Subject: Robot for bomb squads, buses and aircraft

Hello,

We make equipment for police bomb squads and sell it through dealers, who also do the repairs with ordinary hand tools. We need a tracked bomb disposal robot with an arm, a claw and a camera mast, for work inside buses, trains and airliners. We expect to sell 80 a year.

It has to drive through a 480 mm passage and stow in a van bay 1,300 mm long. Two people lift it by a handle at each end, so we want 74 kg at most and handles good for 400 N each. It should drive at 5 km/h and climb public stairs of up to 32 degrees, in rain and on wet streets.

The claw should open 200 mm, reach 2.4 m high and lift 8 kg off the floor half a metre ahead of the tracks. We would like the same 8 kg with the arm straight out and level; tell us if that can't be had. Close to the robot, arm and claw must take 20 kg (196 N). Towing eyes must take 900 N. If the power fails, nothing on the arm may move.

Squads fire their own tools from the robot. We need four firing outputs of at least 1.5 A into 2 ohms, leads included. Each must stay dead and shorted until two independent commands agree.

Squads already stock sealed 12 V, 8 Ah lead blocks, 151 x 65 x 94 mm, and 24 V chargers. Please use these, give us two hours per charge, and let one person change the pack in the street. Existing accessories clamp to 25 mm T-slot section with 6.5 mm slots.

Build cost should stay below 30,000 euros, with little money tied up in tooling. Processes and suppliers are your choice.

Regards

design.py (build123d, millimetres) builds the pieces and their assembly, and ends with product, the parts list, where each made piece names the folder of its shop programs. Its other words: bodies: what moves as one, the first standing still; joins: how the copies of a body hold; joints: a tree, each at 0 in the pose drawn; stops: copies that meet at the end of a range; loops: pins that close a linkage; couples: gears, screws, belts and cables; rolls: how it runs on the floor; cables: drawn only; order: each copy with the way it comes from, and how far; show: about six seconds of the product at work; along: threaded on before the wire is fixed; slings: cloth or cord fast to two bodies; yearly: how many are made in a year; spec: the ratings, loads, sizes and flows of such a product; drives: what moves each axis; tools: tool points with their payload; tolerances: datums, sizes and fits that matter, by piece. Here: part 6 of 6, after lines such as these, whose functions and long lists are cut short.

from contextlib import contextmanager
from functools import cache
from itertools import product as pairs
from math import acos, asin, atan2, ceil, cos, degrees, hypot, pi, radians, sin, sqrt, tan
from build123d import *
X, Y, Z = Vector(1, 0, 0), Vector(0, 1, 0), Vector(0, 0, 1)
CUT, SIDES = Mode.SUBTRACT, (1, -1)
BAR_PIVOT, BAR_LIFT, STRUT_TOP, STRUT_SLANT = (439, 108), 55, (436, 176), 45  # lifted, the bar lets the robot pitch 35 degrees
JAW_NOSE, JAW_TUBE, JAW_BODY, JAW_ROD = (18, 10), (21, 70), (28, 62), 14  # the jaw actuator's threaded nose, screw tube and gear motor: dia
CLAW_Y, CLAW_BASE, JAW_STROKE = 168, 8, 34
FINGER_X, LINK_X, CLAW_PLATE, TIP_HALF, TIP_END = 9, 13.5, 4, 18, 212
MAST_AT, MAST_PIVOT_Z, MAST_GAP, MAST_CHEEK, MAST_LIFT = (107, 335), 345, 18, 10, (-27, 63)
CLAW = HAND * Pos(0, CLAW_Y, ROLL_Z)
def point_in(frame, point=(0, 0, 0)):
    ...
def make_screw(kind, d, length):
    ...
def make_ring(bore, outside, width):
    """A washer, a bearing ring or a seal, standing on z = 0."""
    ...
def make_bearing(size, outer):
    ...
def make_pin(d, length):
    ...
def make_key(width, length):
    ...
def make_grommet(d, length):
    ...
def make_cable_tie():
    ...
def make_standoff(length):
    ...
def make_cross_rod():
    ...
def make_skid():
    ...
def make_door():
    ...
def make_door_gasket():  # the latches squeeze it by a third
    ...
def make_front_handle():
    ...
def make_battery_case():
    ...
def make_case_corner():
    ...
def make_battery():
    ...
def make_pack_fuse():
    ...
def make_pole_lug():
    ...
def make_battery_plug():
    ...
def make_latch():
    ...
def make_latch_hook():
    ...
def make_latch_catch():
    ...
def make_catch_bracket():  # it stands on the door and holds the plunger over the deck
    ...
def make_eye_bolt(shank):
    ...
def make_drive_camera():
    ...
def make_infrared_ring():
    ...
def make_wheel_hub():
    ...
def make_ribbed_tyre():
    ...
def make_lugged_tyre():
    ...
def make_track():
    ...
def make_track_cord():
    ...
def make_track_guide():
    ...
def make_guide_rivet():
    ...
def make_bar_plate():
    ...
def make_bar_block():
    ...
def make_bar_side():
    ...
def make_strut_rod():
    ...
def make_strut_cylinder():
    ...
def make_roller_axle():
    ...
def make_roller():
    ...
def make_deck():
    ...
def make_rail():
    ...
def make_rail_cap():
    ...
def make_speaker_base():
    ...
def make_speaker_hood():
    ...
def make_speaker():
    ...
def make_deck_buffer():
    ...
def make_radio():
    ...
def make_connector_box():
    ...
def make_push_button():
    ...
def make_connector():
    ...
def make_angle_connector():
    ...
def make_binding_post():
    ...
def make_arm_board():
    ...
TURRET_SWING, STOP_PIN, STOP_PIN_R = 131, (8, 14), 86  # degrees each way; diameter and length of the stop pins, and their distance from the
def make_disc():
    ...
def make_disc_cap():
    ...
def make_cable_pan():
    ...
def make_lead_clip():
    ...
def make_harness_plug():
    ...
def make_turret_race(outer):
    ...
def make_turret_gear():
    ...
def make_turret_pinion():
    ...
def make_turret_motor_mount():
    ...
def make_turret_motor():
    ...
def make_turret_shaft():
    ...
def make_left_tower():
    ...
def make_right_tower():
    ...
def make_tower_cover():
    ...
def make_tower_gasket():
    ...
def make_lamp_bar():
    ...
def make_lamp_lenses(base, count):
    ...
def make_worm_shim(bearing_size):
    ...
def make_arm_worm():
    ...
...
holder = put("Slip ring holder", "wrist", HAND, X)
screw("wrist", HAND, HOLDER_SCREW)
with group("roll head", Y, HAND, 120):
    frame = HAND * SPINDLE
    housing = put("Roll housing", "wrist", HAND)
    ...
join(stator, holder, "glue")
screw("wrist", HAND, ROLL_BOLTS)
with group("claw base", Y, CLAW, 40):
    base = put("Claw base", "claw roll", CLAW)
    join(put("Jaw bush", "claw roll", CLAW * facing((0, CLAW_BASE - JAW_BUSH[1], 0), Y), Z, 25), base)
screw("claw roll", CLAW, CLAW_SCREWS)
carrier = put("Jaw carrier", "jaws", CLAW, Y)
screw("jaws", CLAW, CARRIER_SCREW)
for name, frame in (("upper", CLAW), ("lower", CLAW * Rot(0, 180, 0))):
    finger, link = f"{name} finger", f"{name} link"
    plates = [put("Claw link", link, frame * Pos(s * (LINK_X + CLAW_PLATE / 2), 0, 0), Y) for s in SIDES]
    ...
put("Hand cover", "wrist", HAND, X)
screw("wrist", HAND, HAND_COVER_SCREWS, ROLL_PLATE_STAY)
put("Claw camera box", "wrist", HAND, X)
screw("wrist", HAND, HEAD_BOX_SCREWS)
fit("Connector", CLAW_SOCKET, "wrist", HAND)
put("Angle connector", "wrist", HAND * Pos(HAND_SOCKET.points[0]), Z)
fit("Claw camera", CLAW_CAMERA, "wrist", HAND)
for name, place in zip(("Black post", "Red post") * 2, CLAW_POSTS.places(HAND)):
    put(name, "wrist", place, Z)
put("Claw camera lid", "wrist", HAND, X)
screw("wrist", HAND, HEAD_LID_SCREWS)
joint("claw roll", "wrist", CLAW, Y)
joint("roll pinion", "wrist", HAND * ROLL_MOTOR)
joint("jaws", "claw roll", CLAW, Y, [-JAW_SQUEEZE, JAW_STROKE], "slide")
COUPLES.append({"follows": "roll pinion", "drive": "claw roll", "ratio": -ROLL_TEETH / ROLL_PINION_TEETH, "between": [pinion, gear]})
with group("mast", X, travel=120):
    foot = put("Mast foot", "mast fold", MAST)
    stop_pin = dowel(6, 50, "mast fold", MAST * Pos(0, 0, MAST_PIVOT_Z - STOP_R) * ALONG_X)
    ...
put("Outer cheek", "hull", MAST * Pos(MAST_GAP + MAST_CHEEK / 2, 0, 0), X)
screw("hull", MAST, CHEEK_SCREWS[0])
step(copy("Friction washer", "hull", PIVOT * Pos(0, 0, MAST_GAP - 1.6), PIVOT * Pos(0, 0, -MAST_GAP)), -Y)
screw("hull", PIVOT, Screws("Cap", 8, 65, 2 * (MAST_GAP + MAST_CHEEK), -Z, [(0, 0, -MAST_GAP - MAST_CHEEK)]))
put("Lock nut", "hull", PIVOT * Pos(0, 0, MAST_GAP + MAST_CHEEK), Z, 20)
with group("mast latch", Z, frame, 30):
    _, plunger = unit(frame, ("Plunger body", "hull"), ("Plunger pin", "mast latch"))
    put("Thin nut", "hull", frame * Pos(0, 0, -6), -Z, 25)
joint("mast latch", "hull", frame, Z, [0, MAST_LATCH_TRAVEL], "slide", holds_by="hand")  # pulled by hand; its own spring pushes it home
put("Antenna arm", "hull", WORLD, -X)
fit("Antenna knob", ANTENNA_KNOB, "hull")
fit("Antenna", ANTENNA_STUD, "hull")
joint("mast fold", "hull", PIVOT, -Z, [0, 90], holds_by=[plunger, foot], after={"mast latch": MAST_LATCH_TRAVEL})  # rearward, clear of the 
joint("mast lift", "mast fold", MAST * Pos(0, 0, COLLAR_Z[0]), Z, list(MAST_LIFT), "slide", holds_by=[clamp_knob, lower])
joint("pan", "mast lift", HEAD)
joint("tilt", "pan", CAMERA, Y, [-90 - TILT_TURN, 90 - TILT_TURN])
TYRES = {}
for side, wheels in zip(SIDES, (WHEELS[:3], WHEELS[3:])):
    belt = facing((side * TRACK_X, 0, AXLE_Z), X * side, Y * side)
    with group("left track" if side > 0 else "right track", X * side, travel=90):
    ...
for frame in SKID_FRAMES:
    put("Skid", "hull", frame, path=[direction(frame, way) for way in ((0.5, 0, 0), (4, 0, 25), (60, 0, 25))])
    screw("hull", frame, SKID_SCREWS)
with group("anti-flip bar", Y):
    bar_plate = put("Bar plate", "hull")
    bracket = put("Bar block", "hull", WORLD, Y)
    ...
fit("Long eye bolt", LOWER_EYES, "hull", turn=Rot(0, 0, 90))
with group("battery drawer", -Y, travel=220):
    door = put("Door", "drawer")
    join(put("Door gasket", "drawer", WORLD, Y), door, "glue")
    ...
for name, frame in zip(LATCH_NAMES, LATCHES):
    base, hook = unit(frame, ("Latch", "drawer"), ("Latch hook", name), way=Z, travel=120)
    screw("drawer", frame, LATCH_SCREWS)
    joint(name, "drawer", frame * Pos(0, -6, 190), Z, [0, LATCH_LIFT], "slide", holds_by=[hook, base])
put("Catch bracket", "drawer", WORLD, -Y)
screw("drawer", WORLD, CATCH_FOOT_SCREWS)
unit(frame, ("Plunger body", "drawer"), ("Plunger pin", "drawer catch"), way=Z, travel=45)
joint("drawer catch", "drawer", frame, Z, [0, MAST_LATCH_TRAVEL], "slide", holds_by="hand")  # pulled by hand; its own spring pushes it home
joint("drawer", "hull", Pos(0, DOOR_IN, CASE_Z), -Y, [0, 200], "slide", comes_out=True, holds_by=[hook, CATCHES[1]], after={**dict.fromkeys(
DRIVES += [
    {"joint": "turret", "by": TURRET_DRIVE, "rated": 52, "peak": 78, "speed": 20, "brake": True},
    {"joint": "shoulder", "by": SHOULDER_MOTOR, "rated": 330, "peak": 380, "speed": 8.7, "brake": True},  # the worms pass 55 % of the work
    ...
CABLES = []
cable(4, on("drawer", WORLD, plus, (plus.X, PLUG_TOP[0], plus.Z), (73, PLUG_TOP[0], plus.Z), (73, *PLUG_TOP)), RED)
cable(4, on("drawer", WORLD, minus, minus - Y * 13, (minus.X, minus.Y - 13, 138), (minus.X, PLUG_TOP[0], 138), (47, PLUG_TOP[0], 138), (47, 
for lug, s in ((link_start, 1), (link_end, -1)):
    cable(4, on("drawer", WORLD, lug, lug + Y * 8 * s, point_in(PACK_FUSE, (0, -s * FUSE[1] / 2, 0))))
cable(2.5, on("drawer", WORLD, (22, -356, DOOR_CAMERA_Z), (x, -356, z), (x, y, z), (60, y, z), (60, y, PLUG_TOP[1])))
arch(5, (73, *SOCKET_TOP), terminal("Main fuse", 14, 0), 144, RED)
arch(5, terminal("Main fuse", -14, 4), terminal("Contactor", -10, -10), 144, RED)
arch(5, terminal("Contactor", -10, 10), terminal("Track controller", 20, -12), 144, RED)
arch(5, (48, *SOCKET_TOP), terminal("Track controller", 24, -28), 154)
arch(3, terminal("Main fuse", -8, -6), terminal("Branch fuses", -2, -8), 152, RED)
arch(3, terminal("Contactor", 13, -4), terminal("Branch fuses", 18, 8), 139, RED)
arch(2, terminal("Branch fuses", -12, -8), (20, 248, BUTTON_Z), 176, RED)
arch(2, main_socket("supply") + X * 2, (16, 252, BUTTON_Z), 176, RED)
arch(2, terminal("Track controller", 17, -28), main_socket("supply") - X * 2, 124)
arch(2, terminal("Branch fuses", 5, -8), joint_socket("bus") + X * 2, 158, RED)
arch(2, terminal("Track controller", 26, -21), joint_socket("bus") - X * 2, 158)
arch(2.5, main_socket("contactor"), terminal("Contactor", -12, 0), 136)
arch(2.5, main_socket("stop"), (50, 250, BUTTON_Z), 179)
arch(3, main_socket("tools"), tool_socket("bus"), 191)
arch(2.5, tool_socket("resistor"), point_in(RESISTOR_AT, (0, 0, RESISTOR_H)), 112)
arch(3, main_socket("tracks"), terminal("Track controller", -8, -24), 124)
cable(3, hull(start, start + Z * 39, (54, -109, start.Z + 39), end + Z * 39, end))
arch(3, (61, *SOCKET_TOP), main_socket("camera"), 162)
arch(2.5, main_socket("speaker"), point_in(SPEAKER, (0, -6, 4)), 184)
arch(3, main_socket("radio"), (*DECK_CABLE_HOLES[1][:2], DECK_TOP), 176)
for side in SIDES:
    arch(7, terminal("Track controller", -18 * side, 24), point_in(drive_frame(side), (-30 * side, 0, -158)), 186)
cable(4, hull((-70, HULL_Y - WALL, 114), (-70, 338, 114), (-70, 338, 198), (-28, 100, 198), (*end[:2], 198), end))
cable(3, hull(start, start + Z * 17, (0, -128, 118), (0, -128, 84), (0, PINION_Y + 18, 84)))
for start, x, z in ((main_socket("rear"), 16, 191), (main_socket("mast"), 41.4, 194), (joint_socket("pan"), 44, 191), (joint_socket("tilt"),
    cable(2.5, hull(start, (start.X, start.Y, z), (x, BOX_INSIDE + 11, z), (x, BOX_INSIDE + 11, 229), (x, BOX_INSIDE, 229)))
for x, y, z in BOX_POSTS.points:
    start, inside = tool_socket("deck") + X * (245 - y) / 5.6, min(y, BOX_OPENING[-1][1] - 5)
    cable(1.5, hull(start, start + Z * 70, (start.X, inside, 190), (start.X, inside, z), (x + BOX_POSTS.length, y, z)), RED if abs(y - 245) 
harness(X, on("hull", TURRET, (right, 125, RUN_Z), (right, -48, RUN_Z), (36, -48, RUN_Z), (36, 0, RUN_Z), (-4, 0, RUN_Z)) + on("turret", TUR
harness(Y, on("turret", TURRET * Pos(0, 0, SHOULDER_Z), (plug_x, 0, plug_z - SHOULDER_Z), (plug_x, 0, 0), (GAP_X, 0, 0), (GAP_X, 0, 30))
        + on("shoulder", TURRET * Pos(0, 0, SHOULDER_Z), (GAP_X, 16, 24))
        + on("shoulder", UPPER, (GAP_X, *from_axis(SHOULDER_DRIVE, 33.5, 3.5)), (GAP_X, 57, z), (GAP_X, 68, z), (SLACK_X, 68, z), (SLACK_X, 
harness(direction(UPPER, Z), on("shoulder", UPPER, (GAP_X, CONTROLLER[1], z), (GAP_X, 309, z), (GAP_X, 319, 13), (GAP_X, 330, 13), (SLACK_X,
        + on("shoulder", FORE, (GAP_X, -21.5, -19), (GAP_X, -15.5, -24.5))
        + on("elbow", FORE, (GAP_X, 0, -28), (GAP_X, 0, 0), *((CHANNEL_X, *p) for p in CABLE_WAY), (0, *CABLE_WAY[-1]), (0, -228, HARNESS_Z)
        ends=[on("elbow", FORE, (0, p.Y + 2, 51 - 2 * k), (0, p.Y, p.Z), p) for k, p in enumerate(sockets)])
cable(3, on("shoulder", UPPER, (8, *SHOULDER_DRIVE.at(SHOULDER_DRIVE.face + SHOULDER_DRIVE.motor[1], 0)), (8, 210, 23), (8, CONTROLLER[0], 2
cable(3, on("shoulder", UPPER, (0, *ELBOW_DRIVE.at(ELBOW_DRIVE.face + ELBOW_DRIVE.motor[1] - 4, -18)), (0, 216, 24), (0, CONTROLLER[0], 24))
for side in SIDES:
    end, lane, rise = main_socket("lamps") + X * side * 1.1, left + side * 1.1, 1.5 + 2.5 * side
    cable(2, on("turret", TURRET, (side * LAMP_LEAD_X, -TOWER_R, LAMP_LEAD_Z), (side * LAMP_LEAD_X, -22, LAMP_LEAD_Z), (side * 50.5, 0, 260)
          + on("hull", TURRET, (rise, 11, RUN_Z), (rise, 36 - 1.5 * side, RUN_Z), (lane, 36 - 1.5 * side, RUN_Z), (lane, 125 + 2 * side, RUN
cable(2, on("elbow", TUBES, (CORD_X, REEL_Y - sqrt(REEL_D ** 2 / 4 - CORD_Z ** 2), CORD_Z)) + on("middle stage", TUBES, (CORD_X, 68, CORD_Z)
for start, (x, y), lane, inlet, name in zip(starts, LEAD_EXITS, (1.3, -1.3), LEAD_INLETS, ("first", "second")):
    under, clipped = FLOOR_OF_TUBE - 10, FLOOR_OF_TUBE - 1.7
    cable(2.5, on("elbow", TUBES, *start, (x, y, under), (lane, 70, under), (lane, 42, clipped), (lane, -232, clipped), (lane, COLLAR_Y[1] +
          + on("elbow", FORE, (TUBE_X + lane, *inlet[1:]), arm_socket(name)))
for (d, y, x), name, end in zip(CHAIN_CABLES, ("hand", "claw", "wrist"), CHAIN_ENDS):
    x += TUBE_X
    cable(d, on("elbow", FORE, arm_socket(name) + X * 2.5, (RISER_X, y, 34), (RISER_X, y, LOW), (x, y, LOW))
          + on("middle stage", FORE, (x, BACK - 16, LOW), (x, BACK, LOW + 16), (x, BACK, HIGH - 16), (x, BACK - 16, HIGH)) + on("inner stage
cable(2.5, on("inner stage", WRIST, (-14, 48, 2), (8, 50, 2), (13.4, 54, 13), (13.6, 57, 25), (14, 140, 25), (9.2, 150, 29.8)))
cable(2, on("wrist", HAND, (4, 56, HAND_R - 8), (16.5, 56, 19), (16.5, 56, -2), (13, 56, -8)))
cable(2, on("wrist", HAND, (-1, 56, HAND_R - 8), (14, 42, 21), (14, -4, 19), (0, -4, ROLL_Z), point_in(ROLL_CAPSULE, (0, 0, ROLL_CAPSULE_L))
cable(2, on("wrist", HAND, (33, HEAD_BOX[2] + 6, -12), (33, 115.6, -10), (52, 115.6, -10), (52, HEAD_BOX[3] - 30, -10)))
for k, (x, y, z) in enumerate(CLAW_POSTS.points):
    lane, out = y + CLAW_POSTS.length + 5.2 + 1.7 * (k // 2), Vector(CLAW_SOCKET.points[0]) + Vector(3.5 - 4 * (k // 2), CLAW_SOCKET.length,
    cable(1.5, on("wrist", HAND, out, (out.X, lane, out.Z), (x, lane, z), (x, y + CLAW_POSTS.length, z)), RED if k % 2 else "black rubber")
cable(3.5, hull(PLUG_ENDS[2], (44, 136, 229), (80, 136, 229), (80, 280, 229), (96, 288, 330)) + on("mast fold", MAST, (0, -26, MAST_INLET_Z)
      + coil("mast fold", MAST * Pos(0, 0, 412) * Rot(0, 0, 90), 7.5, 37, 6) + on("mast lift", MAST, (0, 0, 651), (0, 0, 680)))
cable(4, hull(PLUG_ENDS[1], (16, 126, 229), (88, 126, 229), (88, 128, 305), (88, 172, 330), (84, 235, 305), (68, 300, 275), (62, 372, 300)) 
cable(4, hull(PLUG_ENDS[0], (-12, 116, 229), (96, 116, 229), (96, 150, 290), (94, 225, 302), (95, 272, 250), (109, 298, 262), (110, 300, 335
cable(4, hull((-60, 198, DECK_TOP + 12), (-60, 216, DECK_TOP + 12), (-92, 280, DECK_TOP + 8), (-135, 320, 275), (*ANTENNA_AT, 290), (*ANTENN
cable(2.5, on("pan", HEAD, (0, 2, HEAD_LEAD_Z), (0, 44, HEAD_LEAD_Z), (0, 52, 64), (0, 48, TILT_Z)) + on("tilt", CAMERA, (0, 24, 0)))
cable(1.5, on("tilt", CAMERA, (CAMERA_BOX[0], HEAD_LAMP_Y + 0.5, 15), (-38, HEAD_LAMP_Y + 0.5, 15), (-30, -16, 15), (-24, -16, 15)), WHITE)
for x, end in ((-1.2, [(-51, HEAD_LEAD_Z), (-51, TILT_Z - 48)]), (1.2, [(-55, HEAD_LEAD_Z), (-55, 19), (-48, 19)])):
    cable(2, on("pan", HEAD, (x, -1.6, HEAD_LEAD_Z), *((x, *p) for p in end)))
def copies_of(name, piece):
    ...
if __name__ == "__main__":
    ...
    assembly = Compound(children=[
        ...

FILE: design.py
        *copies_of("Button screw M6x20", make_screw("Button", 6, 20)),  # Button screw M6x20
        *copies_of("Eye bolt", make_eye_bolt(10)),  # Eye bolt
        *copies_of("Cross rod", make_cross_rod()),  # Cross rod
        *copies_of("Deck", make_deck()),  # Deck
        *copies_of("Pin 8x14", make_pin(8, 14)),  # Pin 8x14
        *copies_of("Turret seal", make_ring(75, 90, 8)),  # Turret seal
        *copies_of("Turret race outer", make_turret_race(True)),  # Turret race outer
        *copies_of("Turret race inner", make_turret_race(False)),  # Turret race inner
        *copies_of("Countersunk screw M5x20", make_screw("Countersunk", 5, 20)),  # Countersunk screw M5x20
        *copies_of("Rail", make_rail()),  # Rail
        *copies_of("Button screw M5x20", make_screw("Button", 5, 20)),  # Button screw M5x20
        *copies_of("Rail cap", make_rail_cap()),  # Rail cap
        *copies_of("Latch catch", make_latch_catch()),  # Latch catch
        *copies_of("Speaker base", make_speaker_base()),  # Speaker base
        *copies_of("Speaker", make_speaker()),  # Speaker
        *copies_of("Speaker hood", make_speaker_hood()),  # Speaker hood
        *copies_of("Countersunk screw M3x20", make_screw("Countersunk", 3, 20)),  # Countersunk screw M3x20
        *copies_of("Deck buffer", make_deck_buffer()),  # Deck buffer
        *copies_of("Radio", make_radio()),  # Radio
        *copies_of("Connector box", make_connector_box()),  # Connector box
        *copies_of("Antenna connector", make_connector()),  # Antenna connector
        *copies_of("Connector", make_connector()),  # Connector
        *copies_of("Power switch", make_push_button()),  # Power switch
        *copies_of("Stop button", make_push_button()),  # Stop button
        *copies_of("Black post", make_binding_post()),  # Black post
        *copies_of("Red post", make_binding_post()),  # Red post
        *copies_of("Mast base", make_mast_base()),  # Mast base
        *copies_of("Inner cheek", make_inner_cheek()),  # Inner cheek
        *copies_of("Antenna post", make_antenna_post()),  # Antenna post
        *copies_of("Standoff 32", make_standoff(32)),  # Standoff 32
        *copies_of("Countersunk screw M3x14", make_screw("Countersunk", 3, 14)),  # Countersunk screw M3x14
        *copies_of("Upper arm right", make_upper_arm_right()),  # Upper arm right
        *copies_of("Arm worm", make_arm_worm()),  # Arm worm
        *copies_of("Bearing A4138 inner", make_bearing("A4138", False)),  # Bearing A4138 inner
        *copies_of("Bearing A4138 outer", make_bearing("A4138", True)),  # Bearing A4138 outer
        *copies_of("Arm worm shim", make_worm_shim("A4138")),  # Arm worm shim
        *copies_of("Arm worm block", make_arm_worm_block()),  # Arm worm block
        *copies_of("Arm motor", make_arm_motor()),  # Arm motor
        *copies_of("Arm motor shaft", make_arm_motor_shaft()),  # Arm motor shaft
        *copies_of("Arm motor plate", make_arm_motor_plate()),  # Arm motor plate
        *copies_of("Joint shaft", make_joint_shaft()),  # Joint shaft
        *copies_of("Shoulder wheel", make_shoulder_wheel()),  # Shoulder wheel
        *copies_of("Wheel spacer", make_wheel_spacer()),  # Wheel spacer
        *copies_of("Shoulder guard", make_shoulder_guard()),  # Shoulder guard
        *copies_of("Bearing 6908 inner", make_bearing("6908", False)),  # Bearing 6908 inner
        *copies_of("Bearing 6908 outer", make_bearing("6908", True)),  # Bearing 6908 outer
        *copies_of("Elbow wheel", make_elbow_wheel()),  # Elbow wheel
        *copies_of("Elbow guard", make_elbow_guard()),  # Elbow guard
        *copies_of("Arm controller", make_arm_controller()),  # Arm controller
        *copies_of("Cable tie", make_cable_tie()),  # Cable tie
        *copies_of("Pin 4x16", make_pin(4, 16)),  # Pin 4x16
        *copies_of("Upper arm left", make_upper_arm_left()),  # Upper arm left
        *copies_of("Countersunk screw M4x35", make_screw("Countersunk", 4, 35)),  # Countersunk screw M4x35
        *copies_of("Button screw M3x5", make_screw("Button", 3, 5)),  # Button screw M3x5
        *copies_of("Arm buffer", make_arm_buffer()),  # Arm buffer
        *copies_of("Harness seal", make_harness_seal()),  # Harness seal
        *copies_of("Left tower", make_left_tower()),  # Left tower
        *copies_of("Lamp bar", make_lamp_bar()),  # Lamp bar
        *copies_of("Lamp lenses", make_lamp_lenses(14, 6)),  # Lamp lenses
        *copies_of("Cap screw M3x16", make_screw("Cap", 3, 16)),  # Cap screw M3x16
        *copies_of("Tower gasket", make_tower_gasket()),  # Tower gasket
        *copies_of("Tower cover", make_tower_cover()),  # Tower cover
        *copies_of("Right tower", make_right_tower()),  # Right tower
        *copies_of("Harness plug", make_harness_plug()),  # Harness plug
        *copies_of("Disc", make_disc()),  # Disc
        *copies_of("Disc cap", make_disc_cap()),  # Disc cap
        *copies_of("Countersunk screw M8x25", make_screw("Countersunk", 8, 25)),  # Countersunk screw M8x25
        *copies_of("Turret gear", make_turret_gear()),  # Turret gear
        *copies_of("Countersunk screw M5x35", make_screw("Countersunk", 5, 35)),  # Countersunk screw M5x35
        *copies_of("Turret motor", make_turret_motor()),  # Turret motor
        *copies_of("Turret motor shaft", make_turret_shaft()),  # Turret motor shaft
        *copies_of("Turret motor mount", make_turret_motor_mount()),  # Turret motor mount
        *copies_of("Key 4x16", make_key(4, 16)),  # Key 4x16
        *copies_of("Turret pinion", make_turret_pinion()),  # Turret pinion
        *copies_of("Set screw M4x5", make_screw("Set", 4, 5)),  # Set screw M4x5
        *copies_of("Cable pan", make_cable_pan()),  # Cable pan
        *copies_of("Lead clip", make_lead_clip()),  # Lead clip
        *copies_of("Right fork", make_right_fork()),  # Right fork
        *copies_of("Channel lid", make_channel_lid()),  # Channel lid
        *copies_of("Fork block", make_fork_block()),  # Fork block
        *copies_of("Adapter", make_adapter()),  # Adapter
        *copies_of("Grommet 5x5", make_grommet(5, 5)),  # Grommet 5x5
        *copies_of("Saddle gasket", make_saddle_gasket()),  # Saddle gasket
        *copies_of("Arm board", make_arm_board()),  # Arm board
        *copies_of("Standoff 8", make_standoff(8)),  # Standoff 8
        *copies_of("Left fork", make_left_fork()),  # Left fork
        *copies_of("Left fork cover", make_left_fork_cover()),  # Left fork cover
        *copies_of("Right fork cover", make_right_fork_cover()),  # Right fork cover
        *copies_of("Fork knob", make_fork_knob()),  # Fork knob
        *copies_of("Bulkhead", make_bulkhead()),  # Bulkhead
        *copies_of("Lead motor", make_lead_motor()),  # Lead motor
        *copies_of("First lead screw", make_lead_screw(0)),  # First lead screw
        *copies_of("Countersunk screw M3x16", make_screw("Countersunk", 3, 16)),  # Countersunk screw M3x16
        *copies_of("Middle plug", make_middle_plug()),  # Middle plug
        *copies_of("Lead nut", make_lead_nut()),  # Lead nut
        *copies_of("Button screw M3x12", make_screw("Button", 3, 12)),  # Button screw M3x12
        *copies_of("Second lead screw", make_lead_screw(1)),  # Second lead screw
        *copies_of("Countersunk screw M3x30", make_screw("Countersunk", 3, 30)),  # Countersunk screw M3x30
        *copies_of("Inner plug", make_inner_plug()),  # Inner plug
        *copies_of("Stop washer", make_ring(4.3, 12, 1)),  # Stop washer
        *copies_of("Button screw M4x10", make_screw("Button", 4, 10)),  # Button screw M4x10
        *copies_of("Inner tube", make_inner_tube()),  # Inner tube
        *copies_of("Middle tube", make_middle_tube()),  # Middle tube
        *copies_of("Middle guide", make_middle_guide()),  # Middle guide
        *copies_of("Set screw M3x5", make_screw("Set", 3, 5)),  # Set screw M3x5
        *copies_of("Outer tube", make_outer_tube()),  # Outer tube
        *copies_of("Countersunk screw M4x10", make_screw("Countersunk", 4, 10)),  # Countersunk screw M4x10
        *copies_of("Collar", make_collar()),  # Collar
        *copies_of("Grommet 5x3", make_grommet(5, 3)),  # Grommet 5x3
        *copies_of("Cord reel", make_cord_reel()),  # Cord reel
        *copies_of("End cap", make_end_cap()),  # End cap
        *copies_of("Outer guide", make_outer_guide()),  # Outer guide
        *copies_of("Hatch", make_hatch()),  # Hatch
        *copies_of("Saddle", make_saddle()),  # Saddle
        *copies_of("Grommet 8x6", make_grommet(8, 6)),  # Grommet 8x6
        *copies_of("Grommet 10x6", make_grommet(10, 6)),  # Grommet 10x6
        *copies_of("Button screw M3x10", make_screw("Button", 3, 10)),  # Button screw M3x10
        *copies_of("Wrist right", make_wrist_right()),  # Wrist right
        *copies_of("Wrist worm", make_wrist_worm()),  # Wrist worm
        *copies_of("Bearing 7000 inner", make_bearing("7000", False)),  # Bearing 7000 inner
        *copies_of("Bearing 7000 outer", make_bearing("7000", True)),  # Bearing 7000 outer
        *copies_of("Wrist worm shim", make_worm_shim("7000")),  # Wrist worm shim
        *copies_of("Wrist worm block", make_wrist_worm_block()),  # Wrist worm block
        *copies_of("Wrist motor", make_wrist_motor()),  # Wrist motor
        *copies_of("Wrist motor shaft", make_wrist_motor_shaft()),  # Wrist motor shaft
        *copies_of("Wrist motor plate", make_wrist_motor_plate()),  # Wrist motor plate
        *copies_of("Wrist shaft", make_wrist_shaft()),  # Wrist shaft
        *copies_of("Wrist wheel", make_wrist_wheel()),  # Wrist wheel
        *copies_of("Wrist spacer", make_wrist_spacer()),  # Wrist spacer
        *copies_of("Bearing 6805 inner", make_bearing("6805", False)),  # Bearing 6805 inner
        *copies_of("Bearing 6805 outer", make_bearing("6805", True)),  # Bearing 6805 outer
        *copies_of("Pin 3x12", make_pin(3, 12)),  # Pin 3x12
        *copies_of("Wrist left", make_wrist_left()),  # Wrist left
        *copies_of("Cable chain", make_cable_chain()),  # Cable chain
        *copies_of("Chain arm", make_chain_arm()),  # Chain arm
        *copies_of("Hand housing", make_hand_housing()),  # Hand housing
        *copies_of("Wrist washer", make_ring(8.4, 24, 2)),  # Wrist washer
        *copies_of("Button screw M8x16", make_screw("Button", 8, 16)),  # Button screw M8x16
        *copies_of("Roll motor", make_roll_motor()),  # Roll motor
        *copies_of("Roll motor shaft", make_roll_motor_shaft()),  # Roll motor shaft
        *copies_of("Roll motor plate", make_roll_motor_plate()),  # Roll motor plate
        *copies_of("Countersunk screw M3x12", make_screw("Countersunk", 3, 12)),  # Countersunk screw M3x12
        *copies_of("Roll pinion", make_roll_pinion()),  # Roll pinion
        *copies_of("Set screw M3x4", make_screw("Set", 3, 4)),  # Set screw M3x4
        *copies_of("Slip ring holder", make_slip_ring_holder()),  # Slip ring holder
        *copies_of("Cap screw M3x25", make_screw("Cap", 3, 25)),  # Cap screw M3x25
        *copies_of("Roll housing", make_roll_housing()),  # Roll housing
        *copies_of("Roll spindle", make_roll_spindle()),  # Roll spindle
        *copies_of("Roll gear", make_roll_gear()),  # Roll gear
        *copies_of("Circlip", make_circlip()),  # Circlip
        *copies_of("Jaw actuator", make_jaw_actuator()),  # Jaw actuator
        *copies_of("Jaw rod", make_jaw_rod()),  # Jaw rod
        *copies_of("Roll slip ring stator", make_roll_capsule(False)),  # Roll slip ring stator
        *copies_of("Roll slip ring rotor", make_roll_capsule(True)),  # Roll slip ring rotor
        *copies_of("Cap screw M4x60", make_screw("Cap", 4, 60)),  # Cap screw M4x60
        *copies_of("Claw base", make_claw_base()),  # Claw base
        *copies_of("Jaw bush", make_ring(JAW_ROD + 0.02, *JAW_BUSH)),  # Jaw bush
        *copies_of("Jaw carrier", make_jaw_carrier()),  # Jaw carrier
        *copies_of("Claw link", make_claw_link()),  # Claw link
        *copies_of("Finger", make_finger()),  # Finger
        *copies_of("Standoff 18", make_standoff(18)),  # Standoff 18
        *copies_of("Fingertip", make_fingertip()),  # Fingertip
        *copies_of("Button screw M3x16", make_screw("Button", 3, 16)),  # Button screw M3x16
        *copies_of("Grip pad", make_grip_pad()),  # Grip pad
        *copies_of("Pin 5x26", make_pin(5, 26)),  # Pin 5x26
        *copies_of("Pin 5x35", make_pin(5, 35)),  # Pin 5x35
        *copies_of("Hand cover", make_hand_cover()),  # Hand cover
        *copies_of("Claw camera box", make_claw_camera_box()),  # Claw camera box
        *copies_of("Angle connector", make_angle_connector()),  # Angle connector
        *copies_of("Claw camera", make_claw_camera()),  # Claw camera
        *copies_of("Claw camera lid", make_claw_camera_lid()),  # Claw camera lid
        *copies_of("Mast foot", make_mast_foot()),  # Mast foot
        *copies_of("Pin 6x50", make_pin(6, 50)),  # Pin 6x50
        *copies_of("Lower mast", make_lower_mast()),  # Lower mast
        *copies_of("Grommet 10x2.5", make_grommet(10, 2.5)),  # Grommet 10x2.5
        *copies_of("Rear camera bracket", make_rear_camera_bracket()),  # Rear camera bracket
        *copies_of("Stub bracket", make_stub_bracket()),  # Stub bracket
        *copies_of("Stub antenna", make_stub_antenna()),  # Stub antenna
        *copies_of("Ferrite", make_ferrite()),  # Ferrite
        *copies_of("Rear camera housing", make_rear_camera_housing()),  # Rear camera housing
        *copies_of("Drive camera", make_drive_camera()),  # Drive camera
        *copies_of("Infrared ring", make_infrared_ring()),  # Infrared ring
        *copies_of("Upper mast", make_upper_mast()),  # Upper mast
        *copies_of("Mast collar", make_mast_collar()),  # Mast collar
        *copies_of("Clamp knob", make_knob(6, 12)),  # Clamp knob
        *copies_of("Pan bar", make_pan_bar()),  # Pan bar
        *copies_of("Bearing 6802 inner", make_bearing("6802", False)),  # Bearing 6802 inner
        *copies_of("Bearing 6802 outer", make_bearing("6802", True)),  # Bearing 6802 outer
        *copies_of("Head motor", make_head_motor()),  # Head motor
        *copies_of("Head motor shaft", make_head_motor_shaft()),  # Head motor shaft
        *copies_of("Pan spindle", make_pan_spindle()),  # Pan spindle
        *copies_of("Set screw M4x12", make_screw("Set", 4, 12)),  # Set screw M4x12
        *copies_of("Pan slip ring stator", make_capsule_ring(False)),  # Pan slip ring stator
        *copies_of("Pan slip ring rotor", make_capsule_ring(True)),  # Pan slip ring rotor
        *copies_of("Pan cover", make_pan_cover()),  # Pan cover
        *copies_of("Yoke", make_yoke()),  # Yoke
        *copies_of("Yoke cover", make_yoke_cover()),  # Yoke cover
        *copies_of("Button screw M3x35", make_screw("Button", 3, 35)),  # Button screw M3x35
        *copies_of("Camera housing", make_camera_housing()),  # Camera housing
        *copies_of("Lamp sleeve", make_ring(1.6, 2.96, 10)),  # Lamp sleeve
        *copies_of("Zoom camera", make_zoom_camera()),  # Zoom camera
        *copies_of("Lens hood", make_lens_hood()),  # Lens hood
        *copies_of("Window", make_window()),  # Window
        *copies_of("Head lamp", make_lamp_lenses(0, 8)),  # Head lamp
        *copies_of("Camera lid", make_camera_lid()),  # Camera lid
        *copies_of("Set screw M4x20", make_screw("Set", 4, 20)),  # Set screw M4x20
        *copies_of("Yoke stay", make_yoke_stay()),  # Yoke stay
        *copies_of("Grommet 5x4", make_grommet(5, 4)),  # Grommet 5x4
        *copies_of("Tilt trunnion", make_tilt_trunnion()),  # Tilt trunnion
        *copies_of("Button screw M4x8", make_screw("Button", 4, 8)),  # Button screw M4x8
        *copies_of("Outer cheek", make_outer_cheek()),  # Outer cheek
        *copies_of("Friction washer", make_ring(8.4, 16, 1.6)),  # Friction washer
        *copies_of("Cap screw M8x65", make_screw("Cap", 8, 65)),  # Cap screw M8x65
        *copies_of("Lock nut", make_lock_nut()),  # Lock nut
        *copies_of("Plunger body", make_plunger_body()),  # Plunger body
        *copies_of("Plunger pin", make_plunger_pin()),  # Plunger pin
        *copies_of("Thin nut", make_thin_nut()),  # Thin nut
        *copies_of("Antenna arm", make_antenna_arm()),  # Antenna arm
        *copies_of("Antenna knob", make_knob(6, 20)),  # Antenna knob
        *copies_of("Antenna", make_antenna()),  # Antenna
        *copies_of("Track cord", make_track_cord()),  # Track cord
        *copies_of("Track", make_track()),  # Track
        *copies_of("Rear wheel hub", make_wheel_hub()),  # Rear wheel hub
        *copies_of("Lugged tyre", make_lugged_tyre()),  # Lugged tyre
        *copies_of("Hexagon screw M6x12", make_screw("Hexagon", 6, 12)),  # Hexagon screw M6x12
        *copies_of("Wheel hub", make_wheel_hub()),  # Wheel hub
        *copies_of("Ribbed tyre", make_ribbed_tyre()),  # Ribbed tyre
        *copies_of("Track guide", make_track_guide()),  # Track guide
        *copies_of("Guide rivet", make_guide_rivet()),  # Guide rivet
        *copies_of("Skid", make_skid()),  # Skid
        *copies_of("Bar plate", make_bar_plate()),  # Bar plate
        *copies_of("Bar block", make_bar_block()),  # Bar block
        *copies_of("Strut rod", make_strut_rod()),  # Strut rod
        *copies_of("Strut cylinder", make_strut_cylinder()),  # Strut cylinder
        *copies_of("Pin 6x24", make_pin(6, 24)),  # Pin 6x24
        *copies_of("Bar side", make_bar_side()),  # Bar side
        *copies_of("Strut spacer", make_ring(6.2, 10, 8.8)),  # Strut spacer
        *copies_of("Pin 8x32", make_pin(8, 32)),  # Pin 8x32
        *copies_of("Pin 6x32", make_pin(6, 32)),  # Pin 6x32
        *copies_of("Roller axle", make_roller_axle()),  # Roller axle
        *copies_of("Roller", make_roller()),  # Roller
        *copies_of("Roller washer", make_ring(5.3, 15, 1.2)),  # Roller washer
        *copies_of("Long eye bolt", make_eye_bolt(16)),  # Long eye bolt
        *copies_of("Door", make_door()),  # Door
        *copies_of("Door gasket", make_door_gasket()),  # Door gasket
        *copies_of("Front handle", make_front_handle()),  # Front handle
        *copies_of("Button screw M5x40", make_screw("Button", 5, 40)),  # Button screw M5x40
        *copies_of("Battery case", make_battery_case()),  # Battery case
        *copies_of("Battery plug", make_battery_plug()),  # Battery plug
        *copies_of("Case corner", make_case_corner()),  # Case corner
        *copies_of("Button screw M3x20", make_screw("Button", 3, 20)),  # Button screw M3x20
        *copies_of("Battery", make_battery()),  # Battery
        *copies_of("Pole lug", make_pole_lug()),  # Pole lug
        *copies_of("Pack fuse", make_pack_fuse()),  # Pack fuse
        *copies_of("Latch", make_latch()),  # Latch

        *copies_of("Latch hook", make_latch_hook()),  # Latch hook
        *copies_of("Catch bracket", make_catch_bracket()),  # Catch bracket
    ])

product = {
    "name": "Tracked bomb disposal robot",
    "yearly": 80,
    "pieces": PIECES,
    "bodies": BODIES,
    "joins": JOINS,
    "joints": JOINTS,
    "loops": LOOPS,
    "couples": COUPLES,
    "drives": DRIVES,
    "tolerances": {"Upper arm left": arm_half_tolerances(1), "Upper arm right": arm_half_tolerances(-1)},
    "stops": [{"joint": "mast fold", "at": at, "between": [stop_pin, cheek]} for at in (0, 90)] + [{"joint": "mast lift", "at": at, "between": [stop_screw, lower]} for at in MAST_LIFT]
             + [{"joint": "anti-flip bar", "at": BAR_LIFT, "between": [sides[0], bar_plate]}]
             + [{"joint": "turret", "at": s * TURRET_SWING, "between": [deck_stop, stop]} for s, stop in zip(SIDES, disc_stops)],
    "slings": [[CABLE_CHAIN, "elbow", "inner stage"]],  # a chain of plastic links that rolls over as the extension runs out
    "rolls": {"along": [0, -1, 0], "wheels": [[body, TYRES[body]] for body in ("left rear wheel", "right rear wheel")], "driven_by": "left rear wheel"},
    # Working load on level ground in kg, arm straight, with the extension at 0 / 440 / 880; a dash is barred, even empty:
    #   arm level    over the front 4 / 1.5 / 0      all round 1.5 / - / -
    #   30 deg up    over the front 7 / 3.5 / 1.5    all round 4.5 / 1.5 / 0
    #   45 deg up    over the front 8 / 7 / 4        all round 8 / 5 / 2
    #   60 deg up    over the front 8 / 8 / 8        all round 8 / 8 / 8
    # With the upper arm upright it lifts 8 kg off the floor 1 m ahead of the turret.
    "tools": [{"on": "Fingertip-1", "at": point_in(CLAW, (0, TIP_END - 25, 0)), "payload_kg": 8}],
    "cables": CABLES,
    "order": ORDER,
    "show": [
        {"move": {"left rear wheel": 120, "right rear wheel": 120, "pan": 68, "tilt": -35}, "seconds": 0.8},
        {"move": {"shoulder": 95, "elbow": 70, "wrist": 150, "jaws": JAW_STROKE}, "seconds": 1.4},
        {"move": {"shoulder": 100, "elbow": 56, "wrist": 175, "middle stage": 60, "inner stage": 60, "claw roll": 90, "tilt": -50}, "seconds": 1},
        {"move": {"jaws": 6}, "seconds": 0.5},
        {"move": {"shoulder": 80, "elbow": 120, "wrist": 170, "middle stage": 0, "inner stage": 0, "tilt": 0}, "seconds": 1.2},
        {"move": {"turret": 50, "middle stage": 240, "inner stage": 240, "pan": 110, "tilt": 20}, "seconds": 1.4},
    ],
    "spec": {"size": [430, None, None], "grams": 74000, "volts": 24, "run_hours": 2,
             "loads": [{"on": on_piece, "newtons": newtons, "way": way} for on_piece, newtons, way in (("Fingertip-1", 196, -Z), ("Front handle-1", 400, Z), ("Rear grip-1", 400, Z), ("Eye bolt-1", 900, Y))]},
}
